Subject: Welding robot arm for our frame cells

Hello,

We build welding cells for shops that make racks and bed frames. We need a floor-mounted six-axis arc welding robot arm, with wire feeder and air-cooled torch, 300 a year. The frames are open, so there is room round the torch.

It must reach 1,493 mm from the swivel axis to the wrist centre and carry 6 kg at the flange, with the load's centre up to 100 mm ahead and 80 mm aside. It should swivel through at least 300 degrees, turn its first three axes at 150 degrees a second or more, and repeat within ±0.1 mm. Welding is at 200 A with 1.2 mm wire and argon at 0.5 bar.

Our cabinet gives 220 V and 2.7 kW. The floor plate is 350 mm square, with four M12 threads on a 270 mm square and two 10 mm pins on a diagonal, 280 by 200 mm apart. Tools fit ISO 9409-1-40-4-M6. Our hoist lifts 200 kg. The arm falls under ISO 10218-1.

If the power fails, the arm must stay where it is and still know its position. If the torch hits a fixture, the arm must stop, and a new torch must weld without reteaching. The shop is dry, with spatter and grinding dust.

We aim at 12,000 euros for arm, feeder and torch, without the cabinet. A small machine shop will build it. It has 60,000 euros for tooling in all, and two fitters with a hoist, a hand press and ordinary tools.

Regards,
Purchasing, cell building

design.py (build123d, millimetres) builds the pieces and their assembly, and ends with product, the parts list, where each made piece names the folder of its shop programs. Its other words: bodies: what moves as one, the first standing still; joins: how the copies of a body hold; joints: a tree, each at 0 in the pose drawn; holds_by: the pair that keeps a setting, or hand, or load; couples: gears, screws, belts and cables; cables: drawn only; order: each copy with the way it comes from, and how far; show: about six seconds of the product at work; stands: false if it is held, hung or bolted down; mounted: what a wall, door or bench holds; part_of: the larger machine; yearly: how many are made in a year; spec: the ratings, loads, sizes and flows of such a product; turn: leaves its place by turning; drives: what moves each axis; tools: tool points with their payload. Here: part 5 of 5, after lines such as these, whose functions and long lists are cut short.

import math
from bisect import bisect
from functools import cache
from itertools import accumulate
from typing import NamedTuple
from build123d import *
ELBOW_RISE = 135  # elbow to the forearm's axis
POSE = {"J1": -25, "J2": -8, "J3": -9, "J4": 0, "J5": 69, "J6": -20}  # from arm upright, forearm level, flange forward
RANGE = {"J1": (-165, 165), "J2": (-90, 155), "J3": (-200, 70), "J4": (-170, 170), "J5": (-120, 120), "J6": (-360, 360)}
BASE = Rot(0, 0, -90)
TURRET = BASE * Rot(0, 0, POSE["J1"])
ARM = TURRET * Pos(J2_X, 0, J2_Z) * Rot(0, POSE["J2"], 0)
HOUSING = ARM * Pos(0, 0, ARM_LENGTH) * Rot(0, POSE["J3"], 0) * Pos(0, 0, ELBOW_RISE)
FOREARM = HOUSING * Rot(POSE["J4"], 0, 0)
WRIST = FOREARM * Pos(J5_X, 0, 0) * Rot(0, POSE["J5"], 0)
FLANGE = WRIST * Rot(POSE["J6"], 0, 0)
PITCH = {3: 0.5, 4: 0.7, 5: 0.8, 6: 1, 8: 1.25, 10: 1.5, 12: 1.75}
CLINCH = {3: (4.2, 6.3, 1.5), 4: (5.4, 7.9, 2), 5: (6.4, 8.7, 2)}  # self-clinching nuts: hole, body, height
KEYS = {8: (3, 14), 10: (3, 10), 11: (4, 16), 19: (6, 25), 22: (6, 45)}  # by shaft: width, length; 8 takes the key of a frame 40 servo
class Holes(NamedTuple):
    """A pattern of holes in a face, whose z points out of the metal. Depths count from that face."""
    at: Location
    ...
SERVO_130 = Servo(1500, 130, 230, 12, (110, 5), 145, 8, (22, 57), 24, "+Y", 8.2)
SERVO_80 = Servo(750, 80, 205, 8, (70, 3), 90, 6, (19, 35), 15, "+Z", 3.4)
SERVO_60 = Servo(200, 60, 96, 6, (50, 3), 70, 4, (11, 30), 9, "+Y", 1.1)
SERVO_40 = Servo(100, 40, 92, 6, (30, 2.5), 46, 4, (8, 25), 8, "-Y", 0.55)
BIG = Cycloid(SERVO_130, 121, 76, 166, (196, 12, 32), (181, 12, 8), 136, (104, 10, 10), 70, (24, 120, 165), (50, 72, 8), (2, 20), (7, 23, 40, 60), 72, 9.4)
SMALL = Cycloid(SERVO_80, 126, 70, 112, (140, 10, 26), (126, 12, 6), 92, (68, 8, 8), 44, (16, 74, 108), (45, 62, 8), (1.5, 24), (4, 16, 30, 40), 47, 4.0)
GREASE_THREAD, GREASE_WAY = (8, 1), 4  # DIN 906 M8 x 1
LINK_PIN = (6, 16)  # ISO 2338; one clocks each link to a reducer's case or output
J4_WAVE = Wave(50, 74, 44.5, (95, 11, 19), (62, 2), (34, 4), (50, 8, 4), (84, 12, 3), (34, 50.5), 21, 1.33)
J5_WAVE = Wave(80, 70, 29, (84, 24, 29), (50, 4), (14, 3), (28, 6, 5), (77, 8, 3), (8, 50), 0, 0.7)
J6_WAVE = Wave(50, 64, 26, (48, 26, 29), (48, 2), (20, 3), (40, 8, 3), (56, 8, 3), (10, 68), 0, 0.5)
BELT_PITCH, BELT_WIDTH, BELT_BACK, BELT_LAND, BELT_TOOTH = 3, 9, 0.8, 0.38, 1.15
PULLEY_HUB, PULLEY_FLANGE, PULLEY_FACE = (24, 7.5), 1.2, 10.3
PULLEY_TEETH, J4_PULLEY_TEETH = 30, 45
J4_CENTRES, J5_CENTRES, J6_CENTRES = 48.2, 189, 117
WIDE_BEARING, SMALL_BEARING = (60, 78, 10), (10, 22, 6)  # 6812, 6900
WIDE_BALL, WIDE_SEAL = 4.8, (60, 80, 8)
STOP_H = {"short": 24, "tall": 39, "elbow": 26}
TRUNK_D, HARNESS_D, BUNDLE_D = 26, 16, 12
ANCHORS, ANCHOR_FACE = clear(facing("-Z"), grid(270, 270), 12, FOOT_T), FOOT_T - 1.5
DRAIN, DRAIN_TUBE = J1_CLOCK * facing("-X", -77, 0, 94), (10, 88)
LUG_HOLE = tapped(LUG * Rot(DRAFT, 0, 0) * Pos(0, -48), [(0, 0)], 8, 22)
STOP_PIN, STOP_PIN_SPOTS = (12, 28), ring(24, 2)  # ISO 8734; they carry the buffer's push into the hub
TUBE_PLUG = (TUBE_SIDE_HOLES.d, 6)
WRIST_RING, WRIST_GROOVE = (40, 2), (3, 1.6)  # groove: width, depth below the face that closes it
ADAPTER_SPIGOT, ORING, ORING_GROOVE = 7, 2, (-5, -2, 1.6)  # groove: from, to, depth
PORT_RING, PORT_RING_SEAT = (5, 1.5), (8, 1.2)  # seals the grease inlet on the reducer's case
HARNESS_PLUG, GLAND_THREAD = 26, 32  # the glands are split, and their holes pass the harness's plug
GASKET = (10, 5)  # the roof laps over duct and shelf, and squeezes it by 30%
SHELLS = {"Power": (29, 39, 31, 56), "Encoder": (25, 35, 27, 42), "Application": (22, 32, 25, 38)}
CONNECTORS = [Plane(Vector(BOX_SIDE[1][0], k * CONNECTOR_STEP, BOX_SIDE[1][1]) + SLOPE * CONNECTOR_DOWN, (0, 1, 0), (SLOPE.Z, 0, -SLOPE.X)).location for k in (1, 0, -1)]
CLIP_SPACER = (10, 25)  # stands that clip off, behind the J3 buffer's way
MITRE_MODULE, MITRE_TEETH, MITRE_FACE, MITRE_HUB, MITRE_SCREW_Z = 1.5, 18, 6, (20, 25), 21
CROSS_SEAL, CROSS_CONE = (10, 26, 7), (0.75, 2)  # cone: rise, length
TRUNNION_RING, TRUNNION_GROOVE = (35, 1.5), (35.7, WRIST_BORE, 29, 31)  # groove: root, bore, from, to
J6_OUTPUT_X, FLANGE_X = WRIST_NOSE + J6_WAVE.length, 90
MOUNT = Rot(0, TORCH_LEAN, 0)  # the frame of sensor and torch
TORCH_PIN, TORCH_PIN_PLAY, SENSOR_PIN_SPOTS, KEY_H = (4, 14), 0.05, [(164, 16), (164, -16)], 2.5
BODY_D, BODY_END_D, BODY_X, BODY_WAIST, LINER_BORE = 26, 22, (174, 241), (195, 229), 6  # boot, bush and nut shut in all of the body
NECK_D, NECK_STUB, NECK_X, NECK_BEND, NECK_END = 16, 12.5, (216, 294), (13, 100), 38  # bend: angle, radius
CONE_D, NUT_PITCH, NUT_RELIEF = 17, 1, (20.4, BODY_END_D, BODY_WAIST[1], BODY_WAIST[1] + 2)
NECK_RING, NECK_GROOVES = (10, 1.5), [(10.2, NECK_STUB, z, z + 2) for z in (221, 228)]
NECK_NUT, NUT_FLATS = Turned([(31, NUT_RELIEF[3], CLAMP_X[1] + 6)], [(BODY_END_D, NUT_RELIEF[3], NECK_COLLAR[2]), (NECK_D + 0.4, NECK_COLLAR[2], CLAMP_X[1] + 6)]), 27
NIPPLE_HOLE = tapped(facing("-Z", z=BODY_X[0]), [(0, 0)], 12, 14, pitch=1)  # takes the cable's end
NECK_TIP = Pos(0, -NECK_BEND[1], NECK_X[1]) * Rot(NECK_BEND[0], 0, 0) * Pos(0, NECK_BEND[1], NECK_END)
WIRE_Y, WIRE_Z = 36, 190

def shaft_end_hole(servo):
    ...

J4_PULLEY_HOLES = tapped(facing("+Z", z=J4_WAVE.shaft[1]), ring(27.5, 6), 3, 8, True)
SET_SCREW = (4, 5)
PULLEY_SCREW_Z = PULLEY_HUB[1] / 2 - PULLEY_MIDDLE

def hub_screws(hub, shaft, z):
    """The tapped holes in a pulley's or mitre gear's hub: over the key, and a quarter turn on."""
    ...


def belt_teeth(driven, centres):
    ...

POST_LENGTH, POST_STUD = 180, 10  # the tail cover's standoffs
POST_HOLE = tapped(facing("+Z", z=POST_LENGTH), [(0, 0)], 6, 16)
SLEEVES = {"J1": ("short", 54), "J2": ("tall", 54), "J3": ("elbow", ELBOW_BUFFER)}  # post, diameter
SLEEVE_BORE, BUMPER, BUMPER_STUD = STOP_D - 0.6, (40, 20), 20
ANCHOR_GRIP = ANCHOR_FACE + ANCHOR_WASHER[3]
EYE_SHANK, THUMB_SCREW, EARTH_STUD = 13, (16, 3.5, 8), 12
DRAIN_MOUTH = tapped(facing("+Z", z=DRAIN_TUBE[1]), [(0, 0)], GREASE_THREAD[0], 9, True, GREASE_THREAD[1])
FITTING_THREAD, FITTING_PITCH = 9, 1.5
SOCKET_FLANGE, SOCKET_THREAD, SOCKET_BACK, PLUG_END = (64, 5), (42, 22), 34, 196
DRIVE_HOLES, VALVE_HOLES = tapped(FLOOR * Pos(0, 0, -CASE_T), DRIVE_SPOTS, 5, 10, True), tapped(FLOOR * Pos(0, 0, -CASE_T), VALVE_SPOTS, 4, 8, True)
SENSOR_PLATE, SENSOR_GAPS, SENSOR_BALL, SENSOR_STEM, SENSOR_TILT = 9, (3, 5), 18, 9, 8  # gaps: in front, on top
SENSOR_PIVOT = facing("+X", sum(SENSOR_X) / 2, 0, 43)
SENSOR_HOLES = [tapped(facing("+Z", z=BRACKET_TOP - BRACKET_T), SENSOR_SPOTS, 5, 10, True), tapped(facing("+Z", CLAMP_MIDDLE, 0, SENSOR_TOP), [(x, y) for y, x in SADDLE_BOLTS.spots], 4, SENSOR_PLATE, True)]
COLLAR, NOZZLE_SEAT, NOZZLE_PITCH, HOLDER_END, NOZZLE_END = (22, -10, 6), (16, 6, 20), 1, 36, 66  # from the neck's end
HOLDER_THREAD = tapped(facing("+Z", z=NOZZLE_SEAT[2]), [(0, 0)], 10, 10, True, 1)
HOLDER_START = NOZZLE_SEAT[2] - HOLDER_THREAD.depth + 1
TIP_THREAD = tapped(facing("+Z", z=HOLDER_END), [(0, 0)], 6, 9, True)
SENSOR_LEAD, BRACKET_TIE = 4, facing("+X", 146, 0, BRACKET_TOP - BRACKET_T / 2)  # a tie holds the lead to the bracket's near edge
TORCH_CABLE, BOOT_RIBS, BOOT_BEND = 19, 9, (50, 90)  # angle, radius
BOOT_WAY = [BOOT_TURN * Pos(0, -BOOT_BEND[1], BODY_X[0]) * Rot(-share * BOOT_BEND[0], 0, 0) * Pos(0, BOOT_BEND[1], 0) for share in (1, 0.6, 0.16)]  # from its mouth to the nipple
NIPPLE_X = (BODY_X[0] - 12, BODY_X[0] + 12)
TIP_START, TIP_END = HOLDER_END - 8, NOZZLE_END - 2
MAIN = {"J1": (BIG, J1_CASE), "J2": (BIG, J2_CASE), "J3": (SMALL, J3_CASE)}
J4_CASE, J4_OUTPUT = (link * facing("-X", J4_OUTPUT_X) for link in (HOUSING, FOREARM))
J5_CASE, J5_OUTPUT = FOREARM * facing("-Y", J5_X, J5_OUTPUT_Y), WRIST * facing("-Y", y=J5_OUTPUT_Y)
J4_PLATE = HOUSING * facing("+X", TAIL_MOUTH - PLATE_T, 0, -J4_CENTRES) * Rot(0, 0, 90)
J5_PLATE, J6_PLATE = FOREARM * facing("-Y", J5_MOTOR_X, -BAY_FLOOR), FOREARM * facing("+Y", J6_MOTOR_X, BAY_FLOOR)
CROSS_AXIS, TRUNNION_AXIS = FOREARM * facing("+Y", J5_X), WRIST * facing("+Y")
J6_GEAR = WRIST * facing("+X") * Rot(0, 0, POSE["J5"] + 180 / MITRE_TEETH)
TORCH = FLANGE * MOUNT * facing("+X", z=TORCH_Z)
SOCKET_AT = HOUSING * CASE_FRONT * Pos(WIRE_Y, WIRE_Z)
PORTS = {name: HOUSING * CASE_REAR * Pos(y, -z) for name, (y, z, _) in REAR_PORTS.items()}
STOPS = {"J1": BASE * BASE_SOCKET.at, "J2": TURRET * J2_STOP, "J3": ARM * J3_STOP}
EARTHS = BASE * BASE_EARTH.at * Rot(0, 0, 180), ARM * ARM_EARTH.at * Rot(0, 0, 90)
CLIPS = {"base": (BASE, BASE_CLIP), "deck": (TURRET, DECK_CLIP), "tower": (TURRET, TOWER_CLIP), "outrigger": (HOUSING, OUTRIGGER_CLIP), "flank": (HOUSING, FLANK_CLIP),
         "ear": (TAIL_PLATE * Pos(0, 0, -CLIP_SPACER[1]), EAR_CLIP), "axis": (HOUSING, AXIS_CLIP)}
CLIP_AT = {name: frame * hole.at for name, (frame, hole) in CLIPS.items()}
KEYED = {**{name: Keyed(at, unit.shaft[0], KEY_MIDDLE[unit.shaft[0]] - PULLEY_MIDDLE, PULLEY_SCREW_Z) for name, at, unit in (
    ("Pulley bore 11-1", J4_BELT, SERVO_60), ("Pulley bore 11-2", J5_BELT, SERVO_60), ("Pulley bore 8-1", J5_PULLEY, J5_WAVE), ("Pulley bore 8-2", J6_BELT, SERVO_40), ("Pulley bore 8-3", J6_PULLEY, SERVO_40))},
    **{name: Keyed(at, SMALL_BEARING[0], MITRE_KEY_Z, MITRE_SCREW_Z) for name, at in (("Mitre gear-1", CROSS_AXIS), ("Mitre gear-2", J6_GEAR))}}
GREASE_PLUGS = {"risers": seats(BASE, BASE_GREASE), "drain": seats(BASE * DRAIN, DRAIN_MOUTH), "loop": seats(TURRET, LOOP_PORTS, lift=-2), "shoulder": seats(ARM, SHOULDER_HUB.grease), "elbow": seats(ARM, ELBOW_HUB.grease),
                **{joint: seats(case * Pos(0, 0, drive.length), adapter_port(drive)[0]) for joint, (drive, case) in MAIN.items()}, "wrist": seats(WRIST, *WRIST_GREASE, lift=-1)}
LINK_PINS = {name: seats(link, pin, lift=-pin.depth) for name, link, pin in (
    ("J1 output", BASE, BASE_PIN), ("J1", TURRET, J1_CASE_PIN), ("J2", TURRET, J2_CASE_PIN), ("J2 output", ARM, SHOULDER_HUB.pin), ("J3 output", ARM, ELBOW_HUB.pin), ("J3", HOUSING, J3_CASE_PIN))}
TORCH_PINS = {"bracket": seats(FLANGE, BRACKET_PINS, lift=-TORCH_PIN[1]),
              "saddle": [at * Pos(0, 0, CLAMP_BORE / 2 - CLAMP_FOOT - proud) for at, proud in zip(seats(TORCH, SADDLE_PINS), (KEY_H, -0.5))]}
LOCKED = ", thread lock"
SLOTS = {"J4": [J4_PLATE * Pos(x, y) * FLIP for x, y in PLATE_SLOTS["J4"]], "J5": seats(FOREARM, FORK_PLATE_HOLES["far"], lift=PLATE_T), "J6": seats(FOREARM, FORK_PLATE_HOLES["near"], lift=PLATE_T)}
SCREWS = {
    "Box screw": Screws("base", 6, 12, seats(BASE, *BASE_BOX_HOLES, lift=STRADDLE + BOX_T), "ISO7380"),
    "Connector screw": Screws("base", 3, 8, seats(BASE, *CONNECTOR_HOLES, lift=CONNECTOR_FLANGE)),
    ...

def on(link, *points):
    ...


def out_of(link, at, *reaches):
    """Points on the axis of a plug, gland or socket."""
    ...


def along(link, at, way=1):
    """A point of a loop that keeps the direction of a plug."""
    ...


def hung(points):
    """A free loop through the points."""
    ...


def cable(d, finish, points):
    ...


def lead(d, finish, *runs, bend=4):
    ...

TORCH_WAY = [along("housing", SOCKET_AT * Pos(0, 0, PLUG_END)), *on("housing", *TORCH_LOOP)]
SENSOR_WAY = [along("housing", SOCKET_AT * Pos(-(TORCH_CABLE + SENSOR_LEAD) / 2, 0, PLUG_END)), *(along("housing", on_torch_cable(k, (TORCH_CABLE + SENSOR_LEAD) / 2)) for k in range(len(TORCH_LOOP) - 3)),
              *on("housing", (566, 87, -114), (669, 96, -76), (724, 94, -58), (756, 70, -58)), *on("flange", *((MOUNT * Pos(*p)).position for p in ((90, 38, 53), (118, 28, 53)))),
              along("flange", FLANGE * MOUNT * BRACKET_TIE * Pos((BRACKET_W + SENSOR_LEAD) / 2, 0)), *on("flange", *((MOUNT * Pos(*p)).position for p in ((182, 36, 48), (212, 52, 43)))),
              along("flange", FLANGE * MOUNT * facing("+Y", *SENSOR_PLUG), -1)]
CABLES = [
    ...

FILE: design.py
    lead(6, "black rubber", out_of("housing", PORTS["gas"], -FITTING_THREAD, -27)),
    lead(6, "black rubber", on("housing", (-44, -46, 112), (90, -46, 112), (120, -30, WIRE_Z), (120, WIRE_Y - 21, WIRE_Z))),
    lead(1.2, "copper", out_of("housing", PORTS["wire"], 10), out_of("housing", SOCKET_AT, SOCKET_THREAD[1])),
    cable(TORCH_CABLE, "black rubber", hung(TORCH_WAY + [along("torch", TORCH * at) for at in BOOT_WAY])),
    lead(4, "steel", out_of("torch", TORCH, NIPPLE_X[0], NECK_X[1] + NECK_BEND[1] * math.tan(math.radians(NECK_BEND[0] / 2))), out_of("torch", TORCH * NECK_TIP, TIP_START), bend=25),  # the wire's liner
    cable(SENSOR_LEAD, "#9a9a94 plastic", hung(SENSOR_WAY)),
]


# ---------------------------------------------------------------- product
BLUE, ORANGE, BLACK = "#3468ac paint", "#a8402a paint", "black paint"
ZINC, TORCH_GREY = "zinc steel", "#7f7a74 paint"
X, Y, Z, BACK, FAR, BELOW = (1, 0, 0), (0, 1, 0), (0, 0, 1), (-1, 0, 0), (0, -1, 0), (0, 0, -1)
SET = "Set screw" + LOCKED
SWAN_NECK = "air-cooled exchange swan neck 200 A with cone contact and insulated union nut: copper conductor in a glass-silicone sleeve and a dead steel jacket"
SERVOS = {"J1": SERVO_130, "J2": SERVO_130, "J3": SERVO_80, "J4": SERVO_60, "J5": SERVO_60, "J6": SERVO_40}
SERVO_DATA = {1500: (6, 4000, 12), 750: (2.4, 5000, 3.2), 200: (0.64, 6000, 1.5), 100: (0.32, 6000, 0.4)}  # rated N m, top rpm, brake N m; the peak is three times the rating
WAVES = {"J4": (J4_WAVE, "hollow, size 20"), "J5": (J5_WAVE, "size 20"), "J6": (J6_WAVE, "size 17")}

# The lesser of what the reducer bears and what the motor gives through it, at 80% in a cycloidal and 70% in a strain wave gear.
RATINGS = {"J1": (580, 1500, 170), "J2": (580, 1500, 170), "J3": (240, 610, 200), "J4": (25, 56, 450), "J5": (24, 51, 320), "J6": (11, 23, 520)}  # N m rated and peak, degrees a second


def made(finish, material, *names):
    return {name: {"folder": name.lower().replace(" ", "_"), "material": material, "finish": finish} for name in names}


def bought(what, finish, material, grams, *holes, **more):
    threads = [t for h in holes for t in (h.threads() if isinstance(h, Holes) else [h])]
    return {"bought": what, "finish": finish, "material": material, "grams": round(grams, 1), **({"threads": threads} if threads else {}), **more}


def thread(male, d, pitch, start, end):
    return {"male": male, "d": d, "pitch": pitch, "from": [0, 0, start], "to": [0, 0, end]}


def fitting(what, finish, material, grams, d):
    return bought(what, finish, material, grams, thread(True, d, FITTING_PITCH, 0, -FITTING_THREAD))


def motor_pieces(joint):
    servo = SERVOS[joint]
    torque, rpm, brake = SERVO_DATA[servo.watts]
    what = f"AC servo motor {servo.watts} W 220 V, {torque} N m, to {rpm} rpm, frame {servo.frame}, with 24 V brake {brake} N m and 17-bit absolute encoder"
    parts = {"stator": (BLACK, 0.58), "rotor": ("ground steel", 0.22), "brake": (BLACK, 0.15), "encoder": (BLACK, 0.05)}
    return {f"{joint} motor {part}": bought(what, finish, "steel", 1000 * servo.kg * share, *[shaft_end_hole(servo)] * (part == "rotor" and joint in MAIN)) for part, (finish, share) in parts.items()}


def reducer_pieces(joint):
    if joint in MAIN:
        unit = MAIN[joint][0]
        what, case, shaft = f"cycloidal reducer {unit.ratio}:1, {unit.flange[0]} flange, with angular contact main bearings and seal", [unit.motor_holes], []
    else:
        unit, size = WAVES[joint]
        what, case, shaft = f"strain wave gear unit {size}, {unit.ratio}:1, with crossed roller bearing, input shaft and seals on both", [], [J4_PULLEY_HOLES] * (joint == "J4")
    parts = {"case": ("blackened steel", case), "output": ("ground steel", [unit.output_holes]), "input": ("ground steel", shaft)}
    shares = (0.54, 0.42, 0.04) if joint in MAIN else (0.6, 0.21, 0.19)
    return {f"{joint} reducer {part}": bought(what, finish, "steel", 1000 * unit.kg * share, *holes) for share, (part, (finish, holes)) in zip(shares, parts.items())}


def belt_piece(driven, centres):
    teeth = belt_teeth(driven, centres)
    return bought(f"timing belt HTD 3M, 3 mm pitch, 9 wide, endless, {teeth * BELT_PITCH} long, {teeth} teeth", "black rubber", "rubber", teeth * 0.06, flexible=True)


def seal_piece(sizes, grams, compound="nbr"):
    return bought("rotary shaft seal {} x {} x {}, type A, {}".format(*sizes, compound), "black rubber", "rubber", grams)


def key_piece(shaft):
    width, length = KEYS[shaft]
    return bought(f"parallel key DIN6885 A {width} x {width} x {length}", "steel", "steel", 0.0076 * width * width * length)


def one(*names):
    return [name if name[-1].isdigit() and "-" in name[-3:] else f"{name}-1" for name in names]


def each(name, count=None, first=1):
    return [f"{name}-{k}" for k in range(first, first + (count or len(SCREWS[name].places)))]


def numbered(name, groups):
    """The copies of a piece, by the groups in which they are placed."""
    return {key: each(name, len(places), end - len(places) + 1) for (key, places), end in zip(groups.items(), accumulate(map(len, groups.values())))}


def motor(joint, parts=("stator", "brake", "encoder")):
    return one(*(f"{joint} motor {part}" for part in parts))


def reducer(joint):
    return one(*(f"{joint} reducer {part}" for part in ("case", "output", "input")))


def main_parts(joint):
    """The adapter, O-ring, shaft seal, pinion, key and end washer of a main joint."""
    size, k = {"J1": ("Large", 1), "J2": ("Large", 2), "J3": ("Small", 1)}[joint]
    return [f"{size} {part}-{k}" for part in ("adapter", "O-ring", "shaft seal", "pinion", "key")] + [f"End washer-{joint[1]}"]


def way(frame, direction):
    return list((frame * Pos(*direction)).position - frame.position)


def put(copies, frame=None, side=Z, travel=60):
    """A step; it comes from that side of the frame."""
    copies = [copies] if isinstance(copies, str) else copies
    return {"put": [c if c[0] == "@" else one(c)[0] for c in copies], **({"from": way(frame, side), "travel": travel} if frame else {})}


def slip_in(copies, frame, *moves):
    """A step round a corner; its moves count from the place outward."""
    return {"put": copies, "path": [way(frame, move) for move in moves]}


def screw_in(name, first=0, count=None):
    group = SCREWS[name]
    return put(each(name, count, first + 1), group.places[first], Z, group.length + 5)


def build(name, steps, frame, side, travel):
    """What is built aside and then goes on as one."""
    return [{"group": name, "steps": steps}, put("@" + name, frame, side, travel)]


def hub_parts(name):
    """A pulley or mitre gear, its key and its two set screws."""
    before = list(KEYED.values())[:list(KEYED).index(name)]
    shaft = KEYED[name].shaft
    return [name, f"Key for shaft {shaft}-{1 + sum(hub.shaft == shaft for hub in before)}", *each(SET, 2, 2 * len(before) + 1)]


def hub_steps(name, side=Z):
    (_, key, *set_screws), hub = hub_parts(name), KEYED[name]
    return [put(key, hub.at, X, 12), put(name, hub.at, side, 30), *(put(screw, at, Z, 12) for screw, at in zip(set_screws, hub.screws))]


def stop_parts(joint):
    return one(*{"J1": ("Short stop post", "Short buffer"), "J2": ("Tall stop post", "Tall buffer"), "J3": ("Elbow stop", "Elbow buffer")}[joint])


def lid_parts(joint):
    """The adapter of a main joint, with its seals and its grease plug."""
    return [*main_parts(joint)[:3], f"Port O-ring-{joint[1]}", *PLUGS[joint]]


def pin_step(name):
    return put(PINS[name], LINK_PINS[name][0], Z, 12)


def clip_steps(name, screw, k=0):
    return [put(CLIP_COPIES[name], CLIP_AT[name], Z, 10), screw_in(screw, k, 1)]


def earth_steps(k, screw, travel):
    return [put(f"Toothed washer-{k}", EARTHS[k - 1], Z, travel), put(f"Earth terminal-{k}", EARTHS[k - 1], Z, travel), screw_in(screw)]


def stop_steps(joint):
    """The elbow stop comes down on its pins; the posts drop into their sockets."""
    post, sleeve = stop_parts(joint)
    return [put(post, STOPS[joint], X if joint == "J3" else Z, 40), put(sleeve, STOPS[joint], Z, 40), screw_in(f"{joint} stop screw")]


def slot_washers(joint):
    return each("Slot washer", 3, 3 * list(SLOTS).index(joint) + 1)


def reducer_steps(joint):
    (adapter, o_ring, seal, port_ring, plug), case = lid_parts(joint), MAIN[joint][1]
    lid = [put(adapter), put(seal, case, Z, 30), {"put": [o_ring], "in_place": "opened"}, put(port_ring, case, BELOW, 12), put(plug, case, Z, 12)]
    return [pin_step(joint), *build(f"{joint} reducer", [put(reducer(joint)), *build(f"{joint} adapter", lid, case, Z, 20)], case, BELOW, 120), screw_in(f"{joint} case screw")]


def main_motor_steps(joint):
    (drive, case), (pinion, key, washer) = MAIN[joint], main_parts(joint)[3:]
    at = case * drive.motor
    steps = [put(motor(joint, ("stator", "rotor", "brake", "encoder"))), put(key, at, X, 12), put(pinion, at, Z, 60), put(washer, at, Z, 10), screw_in(f"{joint} pinion screw{LOCKED}")]
    return [*build(f"{joint} motor", steps, case, Z, 220), screw_in(f"{joint} motor screw")]


def wrist_motor_steps(joint, at, plate, pulley, *moves):
    """The belt is looped on while the plate is loose; the plate is then drawn back and locked."""
    steps = [put(motor(joint, ("stator", "rotor", "brake", "encoder"))), put(plate, at, Z, 40), screw_in(f"{joint} motor screw"), *hub_steps(pulley)]
    belt = {"put": one(f"{joint} belt"), "in_place": "wound"}
    return [{"group": f"{joint} motor", "steps": steps}, slip_in([f"@{joint} motor"], at, *moves), belt, put(slot_washers(joint), SLOTS[joint][0], Z, 10), screw_in(f"{joint} plate screw{LOCKED}")]


def hinge(name, parent, child, frame, axis):
    limits = {"range": [end - POSE[name] for end in RANGE[name]]} if name in RANGE else {}
    return {"name": name, "type": "hinge", "on": parent, "moves": child, "at": list(frame.position), "axis": way(frame, axis), **limits}


def through_reducer(joint, ratio):
    return {"follows": f"{joint} input", "drive": joint, "ratio": ratio, "between": one(f"{joint} reducer input", f"{joint} reducer output"), "unit": True}


CLINCHED = {"Box wrap": each("Clinch nut M3", 12), "Box hatch side": each("Clinch nut M4", 4), "Feeder case": each("Clinch nut M4", 12, 5), "Feeder carrier": each("Clinch nut M5", 4),
            "Lead bracket": each("Clinch nut M5", 1, 5)}
PLUGS, PINS, MOUNT_PINS = numbered("Grease plug", GREASE_PLUGS), numbered("Link pin", LINK_PINS), numbered("Torch pin", TORCH_PINS)
CLIP_COPIES = dict(zip(CLIPS, [*each("Trunk clip", 2), *each("Harness clip", 3), *each("Lead clip", 2)]))
TUBE_PLUGS, BOX_CONNECTORS = each("Tube plug" + LOCKED, 2), [f"{name} connector" for name in SHELLS]
BODIES = {
    "base": [],
    "turret": [*one("Turret", "J1 reducer case", "J2 reducer case", "Deck buffer", "Eye bolt", "Harness distributor", "Turret cable tie"), *stop_parts("J2"), *PLUGS["loop"], *PINS["J1"], *PINS["J2"], *each("Lifting hole plug", 2),
               CLIP_COPIES["deck"], CLIP_COPIES["tower"], *motor("J1"), *motor("J2"), *lid_parts("J1"), *lid_parts("J2")],
    "lower arm": [*one("Lower arm", "J2 reducer output", "J3 reducer output", "Shoulder cover", "Elbow cover", "Earth terminal-2", "Toothed washer-2"), *PLUGS["shoulder"], *PLUGS["elbow"], *PINS["J2 output"], *PINS["J3 output"],
                  *each("Harness gland", 2), *each("Locknut M32", 2), *stop_parts("J3"), *each("Stop pin", 2)],
    "housing": [*one("Elbow housing", "Tail cover", "Tail plate", "Forearm tube", "Bearing ring", "Forearm seal", "Wide bearing outer ring", "J3 reducer case", "J4 reducer case", "J4 belt", "Tail motor plate",
                     "Harness outrigger", "Junction block", "Feeder carrier", "Feeder case", "Feeder cover", "Feeder hood", "Wire drive", "Gas valve", "Wire inlet", "Gas inlet", "Current socket", "Feeder gland",
                     "Inlet guide tube", "Outlet guide tube", "Torch socket", "Torch plug", "Lead bracket", "Clip spacer"), *motor("J3"), *motor("J4"), *lid_parts("J3"), *PINS["J3"], *slot_washers("J4"),
                *(CLIP_COPIES[name] for name in ("outrigger", "flank", "ear", "axis")), *TUBE_PLUGS, *each("Tail post", 2), *each("Feeder spacer", 4), *each("Foot bush", 4), *each("Thumb screw", 4),
                *each("Locknut M12", 2), *each("Locknut M16", 2), *CLINCHED["Feeder case"], *CLINCHED["Feeder carrier"], *CLINCHED["Lead bracket"], *each("Torch cable tie", 2)],
    "forearm": [*one("Wrist fork", "Shaft hub", "Shaft tube", "Shaft spindle", "Guard sleeve", "J4 reducer output", "Wide bearing inner ring", "Wide bearing outer ring-2", "J5 reducer case", "J5 belt", "J6 belt",
                     "Large motor plate", "Small motor plate", "Window plug", "Lead grommet"), *each("Side cover", 2), *each("Lead bush", 2), *motor("J5"), *motor("J6"), *slot_washers("J5"), *slot_washers("J6")],
    "wrist": [*one("Wrist body", "J5 reducer output", "J6 reducer case", "Trunnion", "Circlip", "Cross shaft seal", "Trunnion O-ring", "Wide bearing inner ring-2"),
              *each("Small bearing outer ring", 2), *each("Wrist O-ring", 2), *PLUGS["wrist"]],
    "flange": [*one("Tool flange", "J6 reducer output", "Dowel", "Flange insulator", "Torch bracket", "Bracket cable tie", "Shock sensor"), *each("Screw bush", 4), *MOUNT_PINS["bracket"]],
    "torch": [*one("Shock sensor plate", "Clamp saddle", "Clamp cap", "Torch bush", "Torch body", "Torch neck", "Neck nut", "Torch boot", "Cable nipple", "Tip holder", "Contact tip", "Gas nozzle"),
              *each("Neck O-ring", 2), *MOUNT_PINS["saddle"]],
    **{f"{joint} input": one(f"{joint} reducer input") for joint in MAIN},
    **{f"{joint} rotor": one(f"{joint} motor rotor", *main_parts(joint)[3:]) for joint in MAIN},
    "J4 input": one("J4 reducer input", "Hollow pulley"),
    "J4 rotor": one("J4 motor rotor", *hub_parts("Pulley bore 11-1")),
    "J5 rotor": one("J5 motor rotor", *hub_parts("Pulley bore 11-2")),
    "J5 input": one("J5 reducer input", *hub_parts("Pulley bore 8-1")),
    "J6 rotor": one("J6 motor rotor", *hub_parts("Pulley bore 8-2")),
    "cross shaft": one("Cross shaft", "Mitre spacer", *hub_parts("Pulley bore 8-3"), *hub_parts("Mitre gear-1"), *each("Small bearing inner ring", 2)),
    "J6 input": one("J6 reducer input", *hub_parts("Mitre gear-2")),
}

ORDER = [
    put("Turret"), *stop_steps("J2"), put("Deck buffer", TURRET * LUG_HOLE.at, Z, 25), put("Eye bolt", TURRET, Z, 20), put(each("Lifting hole plug", 2) + PLUGS["loop"], TURRET, Z, 20),
    *clip_steps("deck", "Turret clip screw"), *clip_steps("tower", "Turret clip screw", 1), *reducer_steps("J1"),
    *build("base", [put("Base"), pin_step("J1 output"), *stop_steps("J1"), put(PLUGS["risers"], BASE, BELOW, 20), put("Drain tube", BASE * DRAIN, Z, 110), put(PLUGS["drain"], BASE * DRAIN, Z, 12),
                    *clip_steps("base", "Base clip screw"), *earth_steps(1, "Base earth screw", 10), put("Box gasket", BASE, Z, 30), put("Felt ring", BASE, Z, 20)], BASE, BELOW, 120), screw_in("J1 output screw"),
    *[slip_in([f"{name}-{k}"], BASE, (0, 0, 25), (x, y, 0)) for name in ("Anchor washer", "Anchor bolt") for k, (x, y) in enumerate(ANCHORS.spots, 1)],
    *main_motor_steps("J1"),
    *reducer_steps("J2"), *build("lower arm", [put("Lower arm"), pin_step("J2 output"), pin_step("J3 output"), put(each("Stop pin", 2), STOPS["J3"], X, 40), *stop_steps("J3")], ARM, FAR, 120),
    screw_in("J2 output screw"), put(PLUGS["shoulder"], ARM, FAR, 20), *earth_steps(2, "Arm earth screw", 100),
    *main_motor_steps("J2"),
    *build("elbow", [put("Elbow housing"), *clip_steps("flank", "Housing clip screw", 1), *reducer_steps("J3")], ARM, Y, 120),
    screw_in("J3 output screw"), put(PLUGS["elbow"], ARM, FAR, 20), *main_motor_steps("J3"),
    *build("J4 shaft", [put("Shaft tube"), put("Shaft hub", FOREARM, BACK, 20), put("Shaft spindle", FOREARM, X, 20), put("Guard sleeve", FOREARM, BACK, 30),
                        put("Lead bush-1", FOREARM, BACK, 20), put("Lead bush-2", FOREARM, X, 480), put(reducer("J4"), FOREARM, BACK, 80),
                        *[slip_in(each("J4 output screw", 4, first), FOREARM, (20, 0, 0), (0, 0, up)) for first, up in ((1, 70), (5, -70))], put("Hollow pulley", FOREARM, BACK, 30), screw_in("J4 pulley screw" + LOCKED)], HOUSING, BACK, 600),
    screw_in("J4 case screw"), put("Forearm tube", HOUSING, X, 180), screw_in("Tube screw"), put(TUBE_PLUGS, HOUSING, Y, 12),
    put(["Wide bearing outer ring-1", "Wide bearing inner ring-1"], HOUSING, X, 50),
    *build("bearing ring", [put("Bearing ring"), put("Forearm seal", HOUSING, X, 20)], HOUSING, X, 70), screw_in("Ring screw"),
    put("Tail plate", HOUSING, BACK), screw_in("Tail plate screw"), put("Clip spacer", HOUSING, BACK, 10), *clip_steps("ear", "Ear clip screw"),
    *wrist_motor_steps("J4", J4_PLATE, "Tail motor plate", "Pulley bore 11-1", (0, 0, -130)), put(each("Tail post", 2), HOUSING, BACK, 15),
    *build("lead bracket", [put("Lead bracket"), put(CLINCHED["Lead bracket"], HOUSING, BELOW, 6)], HOUSING, Y, 80), screw_in("Lead bracket screw"),
    slip_in([CLIP_COPIES["axis"]], HOUSING, (0, 0, 80)), screw_in("Axis clip screw"),
    put("Wrist fork", FOREARM, X), screw_in("Fork screw"), put("Lead grommet", FOREARM, X, 300), put("Window plug", FOREARM, X, 20),
    *build("wrist body", [put("Wrist body"), put(PLUGS["wrist"][0], WRIST, Z, 12), put(PLUGS["wrist"][1], WRIST, BELOW, 12),
                          put("Wrist O-ring-1", WRIST, FAR, 12), put("Wrist O-ring-2", WRIST, X, 12)], FOREARM, X, 130),
    *build("J5 reducer", [put(reducer("J5")), *hub_steps("Pulley bore 8-1")], J5_CASE, Z, 50), screw_in("J5 case screw"), screw_in("J5 output screw"),
    *build("trunnion", [put("Trunnion"), put(["Wide bearing outer ring-2", "Wide bearing inner ring-2"], CROSS_AXIS, BELOW, 40),
                        *build("cross shaft", [put("Cross shaft"), put(["Small bearing outer ring-1", "Small bearing inner ring-1"], CROSS_AXIS, BELOW, 40),
                                               put(["Small bearing outer ring-2", "Small bearing inner ring-2"], CROSS_AXIS, Z, 50)], CROSS_AXIS, Z, 60),
                        {"put": ["Circlip-1"], "in_place": "opened"}, put("Mitre spacer", CROSS_AXIS, BELOW, 30), *hub_steps("Mitre gear-1", BELOW),
                        put("Cross shaft seal", CROSS_AXIS, Z, 35), *hub_steps("Pulley bore 8-3"), {"put": one("Trunnion O-ring"), "in_place": "opened"}], CROSS_AXIS, Z, 70),
    screw_in("Trunnion screw"),
    *build("J6 reducer", [put(reducer("J6")), *hub_steps("Mitre gear-2", BELOW)], WRIST, X, 60), screw_in("J6 case screw"), put("Tool flange", FLANGE, X, 20), screw_in("J6 output screw"),
    *wrist_motor_steps("J5", J5_PLATE, "Large motor plate", "Pulley bore 11-2", (0, 0, 130)), *wrist_motor_steps("J6", J6_PLATE, "Small motor plate", "Pulley bore 8-2", (0, 0, 130)),
    put("Side cover-1", FOREARM, Y, 30), screw_in("Near cover screw"), put("Side cover-2", FOREARM, FAR, 30), screw_in("Far cover screw"),
    put("Harness distributor", TURRET, Z, 110), screw_in("Distributor screw"), put("Junction block", HOUSING, BACK, 250), screw_in("Junction screw"),
    put("Harness outrigger", HOUSING, FAR, 40), screw_in("Outrigger screw"), *clip_steps("outrigger", "Housing clip screw"),
    *[step for k, name in ((1, "Shoulder cover"), (2, "Elbow cover")) for step in (
        *build(name.lower(), [put(name), put(f"Harness gland-{k}", ARM, FAR, 20), put(f"Locknut M32-{k}", ARM, Y, 30)], ARM, FAR, 30), screw_in(f"{name} screw"))],
    put("Tail cover", HOUSING, BACK, 200), screw_in("Tail cover screw"),
    {"group": "connector box", "steps": [
        put("Box wrap"), put(CLINCHED["Box wrap"], BASE * CONNECTORS[0], BELOW, 6), put("Earth stud", BASE, BELOW, 15), put("Box side", BASE, Y, 20),
        *build("hatch side", [put("Box hatch side"), put(CLINCHED["Box hatch side"], BASE, Y, 6)], BASE, FAR, 20),
        put(BOX_CONNECTORS, BASE * CONNECTORS[0], Z, 30), screw_in("Connector screw"), put("Earth terminal-3", BASE, Z, 15), put("Earth nut", BASE, Z, 15)]},
    slip_in(["@connector box"], BASE, (0, 0, 2.5), (-120, 0, 0)),
    screw_in("Box screw", 0, 3), screw_in("Box screw", 3, 3),
    *build("hatch", [put("Battery hatch"), put(each("Encoder cell", 2), BASE, Y, 20), put(each("Cell spacer", 2), BASE, Y, 35),
                     *build("cell clamp", [put("Cell clamp"), put(each("Cell pad", 2), BASE, FAR, 10)], BASE, Y, 20), screw_in("Cell clamp screw"), put(each("Board spacer", 4), BASE, Y, 20),
                     put("Battery board", BASE, Y, 30), screw_in("Board screw")], BASE, FAR, 50), screw_in("Hatch screw"),
    *build("feeder", [put("Feeder carrier"), put(CLINCHED["Feeder carrier"], HOUSING, BELOW, 6), put(each("Feeder spacer", 4), HOUSING, Z, 20),
                      *build("feeder case", [put("Feeder case"), *(slip_in(each("Clinch nut M4", count, first), HOUSING, off, (0, 200, 0)) for count, first, off in ((4, 5, (0, 0, -6)), (4, 9, (0, 0, 6)), (4, 13, (-6, 0, 0)))),
                                             screw_in("Front screw"), slip_in(each("Foot bush", 4), HOUSING, (0, 0, 6), (0, 200, 0)),
                                             put(["Wire inlet", "Gas inlet", "Current socket", "Feeder gland"], HOUSING, BACK, 20),
                                             slip_in(each("Locknut M12", 2) + each("Locknut M16", 2), HOUSING, (12, 0, 0), (0, 150, 0)),
                                             slip_in(one("Gas valve"), HOUSING, (0, 0, 5), (0, -60, 0)), screw_in("Valve screw"),
                                             slip_in(one("Wire drive"), HOUSING, (0, 0, 5), (0, 160, 0)), screw_in("Wire drive screw")], HOUSING, Z, 30),
                      screw_in("Feeder foot screw"), put("Torch socket", HOUSING, X, 50), screw_in("Socket screw"), put("Inlet guide tube", HOUSING, BACK, 140), put("Outlet guide tube", HOUSING, X, 100),
                      put("Feeder cover", HOUSING, FAR, 100), screw_in("Roof screw"), screw_in("Floor screw"),
                      put("Feeder hood", HOUSING, Y, 100), put(each("Thumb screw", 2), HOUSING, Z, 12), put(each("Thumb screw", 2, 3), HOUSING, BELOW, 12)], HOUSING, Z, 40),
    screw_in("Near carrier screw" + LOCKED), screw_in("Far carrier screw" + LOCKED),
    put("Dowel", FLANGE, X, 20), put("Flange insulator", FLANGE, X, 20),
    *build("torch bracket", [put("Torch bracket"), put(MOUNT_PINS["bracket"], FLANGE * MOUNT, Z, 20)], FLANGE, X, 20), put(each("Screw bush", 4), FLANGE, X, 10), screw_in("Bracket screw"),
    put(["Shock sensor", "Shock sensor plate"], FLANGE * MOUNT, BELOW, 40), screw_in("Sensor screw"),
    *build("saddle", [put("Clamp saddle"), put(MOUNT_PINS["saddle"], TORCH, FAR, 20)], TORCH, Y, 20), screw_in("Saddle screw"),
    *build("torch", [put("Torch body"), put("Torch bush", TORCH, BELOW, 80), put("Cable nipple", TORCH, BELOW, 20), put("Torch boot", TORCH, BELOW, 30),
                     *build("neck", [put(["Torch neck", "Neck nut"]), {"put": each("Neck O-ring", 2), "in_place": "opened"}], TORCH, Z, 40),
                     put("Tip holder", TORCH * NECK_TIP, Z, 20), put("Contact tip", TORCH * NECK_TIP, Z, 15), put("Gas nozzle", TORCH * NECK_TIP, Z, 65)], TORCH, Y, 40),
    put("Clamp cap", TORCH, Y, 30), screw_in("Clamp screw"), put("Torch plug", HOUSING, X, 30),
    {"put": one(*each("Torch cable tie", 2), "Bracket cable tie", "Turret cable tie"), "in_place": "tied"},
]

SHOW = [(0.9, (-23.3, 0.2, 12.4, 18.2, 50.2, 7.9), False), (0.3, (-22.9, 1.6, 19.4, 19, 42.3, 8.3), False),
        (0.5, (-14.1, -4.1, 25.6, 18.7, 38.6, 8.2), True), (0.5, (-4.7, -7.2, 29.3, 17.9, 34.8, 7.7), True), (0.5, (5, -7.6, 30.4, 16.5, 30.9, 7), True), (0.5, (14.4, -5.1, 28.8, 14.8, 27.1, 6), True),
        (0.5, (20, -5, 25, -20, -30, 90), False), (0.6, (25.4, 25.9, 42.3, 25.7, -100.6, -0.9), False),
        (0.5, (26.2, 13.3, 42.4, 27.9, -89.7, -2.4), True), (0.5, (27, 3.5, 39.3, 31.1, -78.9, -5.1), True), (0.5, (27.7, -3, 33.4, 35.4, -69, -9.3), True),
        (0.3, (30.4, -12.7, 39.4, 38.9, -67.6, -12.9), False), (1, tuple(POSE.values()), False)]

product = {
    "name": "Six-axis arc welding robot arm",
    "yearly": 300,
    "pieces": {
        **made(BLUE, "ductile iron", "Base", "Turret", "Lower arm"),
        # The A356 castings are heat treated to T6 at the foundry, which their routes leave out
        **made(BLUE, "aluminium A356", "Elbow housing", "Tail cover", "Forearm tube", "Wrist fork", "Side cover", "Wrist body"),
        **made(BLUE, "steel DC01", "Box wrap", "Box side", "Box hatch side", "Battery hatch", "Shoulder cover"),
        **made(BLACK, "mild steel S235", "Tail plate", "Feeder carrier", "Harness outrigger"),
        **made(BLACK, "steel DC01", "Feeder case", "Feeder cover"),
        **made(ORANGE, "steel DC01", "Feeder hood"),
        **made(BLACK, "aluminium 6061-T6", "Large adapter", "Small adapter", "Bearing ring"),
        **made("aluminium", "aluminium 6061-T6", "Guard sleeve", "Clamp saddle", "Clamp cap"),
        **made("ground steel", "case-hardening steel 16MnCr5", "Large pinion", "Small pinion"),
        **made("steel", "structural steel S355", "Shaft hub", "Shaft tube", "Shaft spindle"),
        **made("steel", "steel C45", "Trunnion", "Cross shaft", "Tool flange"),
        **made(ZINC, "mild steel S235", "Tail motor plate", "Large motor plate", "Small motor plate", "End washer", "Torch bracket"),
        **made("blackened steel", "alloy steel 42CrMo4", "Short stop post", "Tall stop post", "Elbow stop"),
        **made(ZINC, "steel DC01", "Cell clamp", "Lead bracket"),
        **made("#6b4a38 plastic", "phenolic laminate", "Flange insulator", "Torch bush"),
        **made("black plastic", "PA12", "Elbow cover"),
        **made("brass", "brass C360", "Torch body"),
        **made("green", "FR4", "Battery board"),
        **{name: piece for joint in SERVOS for name, piece in {**motor_pieces(joint), **reducer_pieces(joint)}.items()},
        **{name: {"bought": f"{group.standard} M{group.size}x{group.length}", "finish": "blackened steel" if group.standard == "ISO4762" else ZINC} for name, group in SCREWS.items()},
        "Large O-ring": {"bought": f"ORING {BIG.adapter[1] - 2 * ORING}x{ORING}"},
        "Small O-ring": {"bought": f"ORING {SMALL.adapter[1] - 2 * ORING}x{ORING}"},
        "Port O-ring": {"bought": "ORING {}x{}".format(*PORT_RING)},
        "Trunnion O-ring": {"bought": "ORING {}x{}".format(*TRUNNION_RING)},
        "Wrist O-ring": {"bought": "ORING {}x{}".format(*WRIST_RING)},
        "Neck O-ring": bought("O-ring {} x {}, FKM".format(*NECK_RING), "black rubber", "rubber", 0.1),
        "Link pin": {"bought": "ISO2338 {}x{}".format(*LINK_PIN)},
        "Torch pin": {"bought": "ISO2338 {}x{}".format(*TORCH_PIN)},
        "Stop pin": bought("hardened parallel pin ISO 8734, {} m6 x {}".format(*STOP_PIN), "ground steel", "steel", 24.5),
        "Large shaft seal": seal_piece(BIG.seal, 38, "fkm"), "Small shaft seal": seal_piece(SMALL.seal, 26, "fkm"), "Forearm seal": seal_piece(WIDE_SEAL, 38), "Cross shaft seal": seal_piece(CROSS_SEAL, 6),
        "Large key": key_piece(BIG.key[0]), "Small key": key_piece(SMALL.key[0]),
        "Grease plug": bought("taper screw plug DIN906 M8x1, steel, hexagon socket 4", ZINC, "steel", 2.5, thread(True, *GREASE_THREAD, 0, -8)),
        "Drain tube": bought(f"grease line extension M8 x 1, {DRAIN_TUBE[1]} long, steel", ZINC, "steel", 48, DRAIN_MOUTH, thread(True, *GREASE_THREAD, 0, -9)),
        "J4 belt": belt_piece(J4_PULLEY_TEETH, J4_CENTRES), "J5 belt": belt_piece(PULLEY_TEETH, J5_CENTRES), "J6 belt": belt_piece(PULLEY_TEETH, J6_CENTRES),
        "Hollow pulley": bought("toothed pulley HTD 3M, 45 teeth, 9 mm belt, bore 21, six holes", "aluminium", "aluminium", 29),
        **{f"Pulley bore {d}": bought(f"toothed pulley HTD 3M, 30 teeth, 9 mm belt, bore {d} with keyway JS9 and two set screw holes", "aluminium", "aluminium", 25, *hub_screws(PULLEY_HUB[0], d, PULLEY_SCREW_Z))
           for d in (SERVO_60.shaft[0], SERVO_40.shaft[0])},
        "Mitre gear": bought("mitre gear module 1.5, 18 teeth, bore 10 with keyway JS9, hardened", "blackened steel", "steel", 33, *hub_screws(MITRE_HUB[0], SMALL_BEARING[0], MITRE_SCREW_Z)),
        **{f"Key for shaft {hub.shaft}": key_piece(hub.shaft) for hub in KEYED.values()},
        "Mitre spacer": bought("ground spacer ring 10 x 13 x 3, steel, sold in steps of 0.05", "ground steel", "steel", 1.3),
        SET: {"bought": "ISO4026 M{}x{}".format(*SET_SCREW)},
        "Tube plug" + LOCKED: {"bought": "ISO4026 M{}x{}".format(*TUBE_PLUG), "finish": "blackened steel"},
        "Lifting hole plug": {"bought": "ISO4026 M8x10", "finish": BLUE},
        **{f"Wide bearing {part} ring": bought("thin section ball bearing 6812-2RS, 60 x 78 x 10, radial, 11.4 kN", "ground steel", "bearing steel", grams) for part, grams in (("inner", 43), ("outer", 60))},
        **{f"Small bearing {part} ring": {"bought": "BEARING 6900"} for part in ("inner", "outer")},
        "Circlip": bought("bore circlip DIN 472 22 x 1, groove 23 x 1.1", "blackened steel", "spring steel", 1, flexible=True),
        "Tail post": bought(f"male-female hexagon standoff M6 x {POST_LENGTH} + {POST_STUD}, 10 across flats, steel", ZINC, "steel", 120, POST_HOLE, thread(True, 6, PITCH[6], 0, -POST_STUD)),
        "Lead grommet": bought("slit strain relief grommet for six leads of 4 mm, for a 24 hole, rubber NBR", "black rubber", "rubber", 9),
        "Lead bush": bought("flanged cable bush, bore 14, for a 16 hole, nylon", "white plastic", "pa6", 0.9),
        "Window plug": bought("blanking plug for a 58 hole, rubber NBR", "black rubber", "rubber", 10),
        **{stop_parts(joint)[1][:-2]: bought(f"buffer sleeve {d} x {SLEEVE_BORE} x {STOP_H[kind]}, rubber NBR 90 Shore A", "black rubber", "rubber", (d * d - SLEEVE_BORE ** 2) * STOP_H[kind] / 1000)
           for joint, (kind, d) in SLEEVES.items()},
        "Deck buffer": bought("stop buffer {} x {}, rubber NBR 90 Shore A on a steel plate with an M8 stud".format(*BUMPER), "black rubber", "rubber", 55, thread(True, 8, PITCH[8], 0, -BUMPER_STUD)),
        **{f"{name} clip": bought(f"cushioned cable clip for a bundle of {d} mm, steel band with rubber lining, one M5 hole", ZINC, "steel", 4 + 0.4 * d) for name, d in (("Trunk", TRUNK_D), ("Harness", HARNESS_D), ("Lead", BUNDLE_D))},
        "Torch cable tie": bought("heat-stabilised cable tie, nylon, drawn round 23 mm", "black plastic", "pa6", 0.7),
        "Turret cable tie": bought("heat-stabilised cable tie, nylon, drawn round 16 mm", "black plastic", "pa6", 0.5),
        "Bracket cable tie": bought("heat-stabilised cable tie, nylon, drawn round a flat bar", "black plastic", "pa6", 0.8),
        **{f"Clinch nut M{size}": {"bought": f"CLINCH M{size}"} for size in CLINCH},
        "Slot washer": {"bought": "ISO7089 M4"},
        "Anchor washer": {"bought": "ISO7089 M12", "finish": "blackened steel"},
        "Toothed washer": bought("serrated lock washer DIN 6798 A 6.4", ZINC, "spring steel", 0.4),
        "Earth stud": {"bought": f"STUD M6x{EARTH_STUD}"},
        "Earth nut": bought("serrated flange nut M6, class 8, zinc plated, DIN 6923", ZINC, "steel", 3.8, thread(False, 6, PITCH[6], 0, 6)),
        "Box gasket": bought("self-adhesive foam strip {} x {}, closed-cell EPDM".format(*GASKET), "black rubber", "foam", 2.4),
        "Felt ring": bought("self-adhesive wool felt strip 6 x 2.5, drawn squeezed to 2", "black rubber", "foam", 4),
        "Earth terminal": bought("crimp ring terminal M6, bare, 1.5-2.5 mm2", "tin", "copper", 1.1),
        # The anchors go on into the cell's floor plate; they are drawn down to its face only
        "Anchor bolt": bought("anchor screw M12", "blackened steel", "steel", 36, thread(True, 12, PITCH[12], 0, -ANCHOR_GRIP), hosted=True),
        "Eye bolt": bought("high-tensile eye bolt M8, grade 8, 800 kg straight, 200 kg sideways", ZINC, "steel", 47, thread(True, 8, PITCH[8], 0, -EYE_SHANK)),
        "Harness gland": fitting("split cable gland M32 x 1.5, for a ready-made cable of 16 mm, nylon", "black plastic", "pa6", 38, GLAND_THREAD),
        "Feeder gland": fitting("three-lead gland M16 x 1.5, nylon", "black plastic", "pa6", 7, 16),
        "Wire inlet": fitting("wire conduit bulkhead coupling M12 x 1.5, insulated", "brass", "brass", 20, 12),
        "Gas inlet": fitting("gas hose bulkhead coupling M12 x 1.5", "brass", "brass", 18, 12),
        "Current socket": fitting("welding cable panel socket 10-25, 200 A, insulated, M16 x 1.5", "black plastic", "brass", 35, 16),
        **{f"Locknut M{d}": bought(f"{kind} M{d} x 1.5, nylon", "black plastic", "pa6", d / 9, thread(False, d, FITTING_PITCH, 0, -5))
           for kind, d in (("locknut", 12), ("locknut", 16), ("split locknut", GLAND_THREAD))},
        "Harness distributor": bought("moulded harness distributor, IP65", "black plastic", "pa6", 260),
        "Junction block": bought("moulded harness junction block with sixteen keyed plugs, 250 V 12 A", "black plastic", "pa6", 240),
        "Power connector": bought("circular flange connector, shell 24, 19 poles, keyed, 500 V 23 A, with cap", "nickel", "aluminium", 95),
        "Encoder connector": bought("circular flange connector, shell 20, 16 poles, keyed, screened, 5 A, with cap", "nickel", "aluminium", 60),
        "Application connector": bought("circular flange connector, shell 18, 14 poles, keyed, 7.5 A, with cap", "nickel", "aluminium", 45),
        "Encoder cell": bought("lithium thionyl chloride primary cell ER26500, 3.6 V 8.5 Ah, with lead and plug", "#6a4a9c plastic", "steel", 55),
        "Board spacer": bought("round spacer M3 x 5, bore 3.2, outside 6, nylon", "white plastic", "pa6", 0.2),
        "Cell spacer": bought("aluminium round spacer M4 x 28, plain, outside 8", "aluminium", "aluminium", 2.7),
        "Cell pad": bought("self-adhesive foam pad 20 x 28 x 3, EPDM", "black rubber", "foam", 0.2),
        "Clip spacer": bought("round spacer M5 x {1}, outside {0}, steel".format(*CLIP_SPACER), ZINC, "steel", 11),
        "Feeder spacer": bought("insulating round spacer M5 x 10, outside 16, nylon", "black plastic", "pa6", 2),
        "Foot bush": bought("insulating flanged bush M5, 7 x 2, flange 12 x 1.5, glass epoxy", "#6b4a38 plastic", "FR4", 0.3),
        "Thumb screw": bought("knurled thumb screw M4 x 8, low, head 16 x 3.5", "blackened steel", "steel", 6, thread(True, 4, PITCH[4], 0, -THUMB_SCREW[2])),
        "Inlet guide tube": bought("wire guide tube 5 x 2, 126 long, brass", "brass", "brass", 17),
        "Outlet guide tube": bought("capillary tube 5 x 2 for a Euro socket, 92 long, brass", "brass", "brass", 12),
        "Wire drive": bought("four-roll wire drive with gear motor 24 V 80 W, wire 0.8 to 1.2 mm to 18 m/min, feed plate insulated from its foot", "aluminium", "aluminium", 2600, DRIVE_HOLES),
        "Gas valve": bought("solenoid gas valve 2/2, 24 V 4 W", "brass", "brass", 120, VALVE_HOLES),
        "Torch socket": bought("Euro torch socket, insulated flange", "black plastic", "brass", 260, thread(True, SOCKET_THREAD[0], 2, SOCKET_THREAD[1], SOCKET_FLANGE[1])),
        "Torch plug": bought("Euro torch plug with union nut and kink guard", "black plastic", "pa6", 380, thread(False, SOCKET_THREAD[0], 2, 8, SOCKET_THREAD[1])),
        "Dowel": bought("insulating dowel pin 6 f7 x 18, zirconia", "white", "ceramic", 3),
        "Screw bush": bought("insulating flanged bush M6, 8 x 5.5, flange 12 x 1.5, glass epoxy", "#6b4a38 plastic", "FR4", 0.5),
        "Cable nipple": bought("crimp nipple M12 x 1 for a coaxial torch cable, 25 mm2", "brass", "brass", 24, thread(True, NIPPLE_HOLE.d, NIPPLE_HOLE.pitch, BODY_X[0], NIPPLE_X[1])),
        **{name: bought("torch shock sensor 24 V, normally closed, with a sprung front plate that tilts any way at 8 N m", "aluminium", "aluminium", grams, holes)
           for name, grams, holes in zip(("Shock sensor", "Shock sensor plate"), (210, 120), SENSOR_HOLES)},

        "Torch neck": bought(SWAN_NECK, TORCH_GREY, "copper", 190,
                             *({**t, "from": list((NECK_TIP * Pos(t["from"])).position), "to": list((NECK_TIP * Pos(t["to"])).position)}
                               for t in (*HOLDER_THREAD.threads(), thread(True, NOZZLE_SEAT[0], NOZZLE_PITCH, NOZZLE_SEAT[2], NOZZLE_SEAT[1])))),
        "Neck nut": bought(SWAN_NECK, "black plastic", "brass", 35, thread(False, BODY_END_D, NUT_PITCH, *NECK_NUT.inside[0][1:])),
        "Tip holder": bought("tip holder M10 x 1 for M6 contact tips, with gas holes", "brass", "brass", 14, TIP_THREAD, thread(True, HOLDER_THREAD.d, HOLDER_THREAD.pitch, NOZZLE_SEAT[2], HOLDER_START)),
        "Torch boot": bought("ribbed cable boot, rubber NBR", "black rubber", "rubber", 40),
        "Contact tip": bought("contact tip M6, for wire of 1.2 mm", "copper", "copper", 12, thread(True, 6, PITCH[6], HOLDER_END, TIP_START)),
        "Gas nozzle": bought("conical gas nozzle M16 x 1, with insulating liner", "#a08884 paint", "copper", 50, thread(False, NOZZLE_SEAT[0], NOZZLE_PITCH, *NOZZLE_SEAT[1:])),
    },
    "bodies": {name: copies + [copy for group, screws in SCREWS.items() if screws.body == name for copy in each(group)] for name, copies in BODIES.items()},
    "joins": [
        # The reducers' output faces and the pinions' end washers are wetted with anaerobic sealant, which is not drawn
        # The battery hatch and the covers of arm, tail and fork are set on butyl sealant, which is not drawn either
        *[[*one(a, b), "weld"] for a, b in (("Shaft hub", "Shaft tube"), ("Shaft spindle", "Shaft tube"), ("Box side", "Box wrap"), ("Box hatch side", "Box wrap"))],
        *[[*one(a, b), "glue"] for a, b in (("Guard sleeve", "Shaft hub"), ("Torch bush", "Torch body"), ("Dowel", "Tool flange"), ("Cell pad-1", "Cell clamp"), ("Cell pad-2", "Cell clamp"), ("Box gasket", "Base"), ("Felt ring", "Base"))],
        *[[*one(nut, sheet), "press"] for sheet, copies in CLINCHED.items() for nut in copies],
        *[[*one(pin, link), "press"] for (pin,), link in zip(PINS.values(), ("Base", "Turret", "Turret", "Lower arm", "Lower arm", "Elbow housing"))],
        *[[*one(pin, "Lower arm"), "press"] for pin in each("Stop pin", 2)],
        *[[*one(pin, seat), "press"] for pins, seat in zip(MOUNT_PINS.values(), ("Torch bracket", "Clamp saddle")) for pin in pins],
        *[[seal, main_parts(joint)[0], "press"] for joint in MAIN for seal in main_parts(joint)[1:3]],
        *[[*stop_parts(joint), "press"] for joint in STOPS],
        *[[*one(a, b), "press"] for a, b in (("Forearm seal", "Bearing ring"), ("Wide bearing inner ring-1", "Shaft spindle"), ("Wide bearing inner ring-2", "Trunnion"),
                                             ("Small bearing inner ring-1", "Cross shaft"), ("Small bearing inner ring-2", "Cross shaft"), ("Window plug", "Wrist fork"), ("Torch boot", "Torch body"),
                                             ("Earth stud", "Box wrap"), ("Inlet guide tube", "Wire inlet"), ("Outlet guide tube", "Torch socket"), ("Cross shaft seal", "Trunnion"), ("Trunnion O-ring", "Trunnion"),
                                             ("Neck O-ring-1", "Torch neck"), ("Neck O-ring-2", "Torch neck"), ("Lead grommet", "Wrist fork"), ("Lead bush-1", "Guard sleeve"), ("Lead bush-2", "Shaft hub"))],
        [*one("Clamp cap", "Torch bush"), "clamp"], [*one("Bracket cable tie", "Torch bracket"), "tie"],
    ],
    "joints": [
        hinge("J1", "base", "turret", TURRET, Z), hinge("J2", "turret", "lower arm", ARM, Y), hinge("J3", "lower arm", "housing", HOUSING * Pos(0, 0, -ELBOW_RISE), Y),
        hinge("J4", "housing", "forearm", FOREARM, X), hinge("J5", "forearm", "wrist", WRIST, Y), hinge("J6", "wrist", "flange", FLANGE * Pos(FLANGE_X, 0), X),
        *[hinge(name, parent, name, frame, axis) for name, parent, frame, axis in (
            *[(f"{joint} {part}", link, MAIN[joint][1], Z) for joint, link in zip(MAIN, ("turret", "turret", "housing")) for part in ("input", "rotor")],
            ("J4 input", "housing", J4_CASE, BELOW), ("J4 rotor", "housing", J4_PLATE, Z),
            ("J5 input", "forearm", J5_CASE, BELOW), ("J5 rotor", "forearm", J5_PLATE, BELOW), ("J6 input", "wrist", J6_GEAR, Z), ("cross shaft", "wrist", CROSS_AXIS, Z), ("J6 rotor", "forearm", J6_PLATE, Z))],
        {**hinge("shock sensor", "flange", "torch", FLANGE * MOUNT * SENSOR_PIVOT, Z), "type": "ball", "range": {"tilt": [-SENSOR_TILT, SENSOR_TILT], "lean": [-SENSOR_TILT, SENSOR_TILT], "turn": [-1, 1]},
         "holds_by": one("Shock sensor", "Shock sensor plate")},
    ],
    "couples": [
        # The pinions are splined into the reducers' input shafts and turn with them.
        through_reducer("J1", BIG.ratio), through_reducer("J2", -BIG.ratio), through_reducer("J3", SMALL.ratio),
        *[{"follows": f"{joint} rotor", "drive": f"{joint} input", "ratio": 1, "between": one(main_parts(joint)[3], f"{joint} reducer input")} for joint in MAIN],
        *[through_reducer(joint, -wave.ratio) for joint, (wave, _) in WAVES.items()],
        {"follows": "J4 rotor", "drive": "J4 input", "between": one("Pulley bore 11-1", "Hollow pulley"), "belt": "J4 belt-1"},
        {"follows": "J5 rotor", "drive": "J5 input", "between": ["Pulley bore 11-2", "Pulley bore 8-1"], "belt": "J5 belt-1"},
        {"follows": "cross shaft", "drive": "J6 input", "ratio": -1, "between": each("Mitre gear", 2)},
        # The J6 rotor also turns once for each turn of J5, which the controller adds and this couple leaves out
        {"follows": "J6 rotor", "drive": "cross shaft", "between": ["Pulley bore 8-2", "Pulley bore 8-3"], "belt": "J6 belt-1"},
    ],
    "drives": [{"joint": joint, "by": motor(joint, ("stator", "rotor")), "rated": rated, "peak": peak, "speed": speed, "brake": True, **({"with": "J5"} if joint == "J6" else {})}
               for joint, (rated, peak, speed) in RATINGS.items()],
    "tools": [{"on": "Tool flange-1", "at": list((FLANGE * Pos(FLANGE_X, 0)).position), "payload_kg": 6}],
    # Rails, all from the cabinet through the three base connectors:
    #   power connector, 19 poles: six servo drives, 220 V three-phase, 7 A rated and 21 A peak for J1 and J2, 4 and 12 A for J3, 1.6 and 5 A for J4 to J6, and the earth.
    #     The earth goes to a stud in the box, to screws of their own in the base and the lower arm, and in each power lead to the motor's frame, which earths the link that it sits in.
    #   encoder connector, 16 poles: 5 V 1 A and one data pair for each encoder; 3.6 V 0.3 mA from the battery board keeps their counts.
    #   application connector, 14 poles: 24 V 3.5 A from six brake outputs, with a common return; 24 V 4 A from the welding supply for the wire drive and the gas valve;
    #     the shock sensor's contact goes to the stop circuit. Drives and brakes are fused in the cabinet, and the stop circuit opens both.
    # The three trunks end in the distributor, which feeds J1 and J2. The arm harness goes on to the junction block, which feeds J3 to J6 and the feeder.
    # Welding current (200 A), gas and wire come to the feeder's rear wall and go through the torch cable and its nipple to the torch; the work's return cable is the cell's.
    # The sensor's lead follows the torch cable to the two control pins of its plug, and a third feeder lead goes on from the socket.
    "cables": CABLES,
    "order": ORDER,
    "show": [{"move": {joint: angle - POSE[joint] for joint, angle in zip(POSE, angles)}, "seconds": seconds, "steady": welds} for seconds, angles, welds in SHOW],
    "stands": False,
    "mounted": ["Base-1"],
    "part_of": "robot welding cell",
    "spec": {"grams": 155000, "volts": 220, "watts": 2700, "mates": [["Tool flange-1", "PCD 40"], ["Base-1", "holes 270"]],
             "flows": [{"of": "argon", "bar": 0.5, "in": list((TORCH * Pos(0, 0, BODY_X[0] + 3)).position), "out": list((TORCH * NECK_TIP * Pos(5, 0, NOZZLE_END - 3)).position), "bore": 2}]},
}
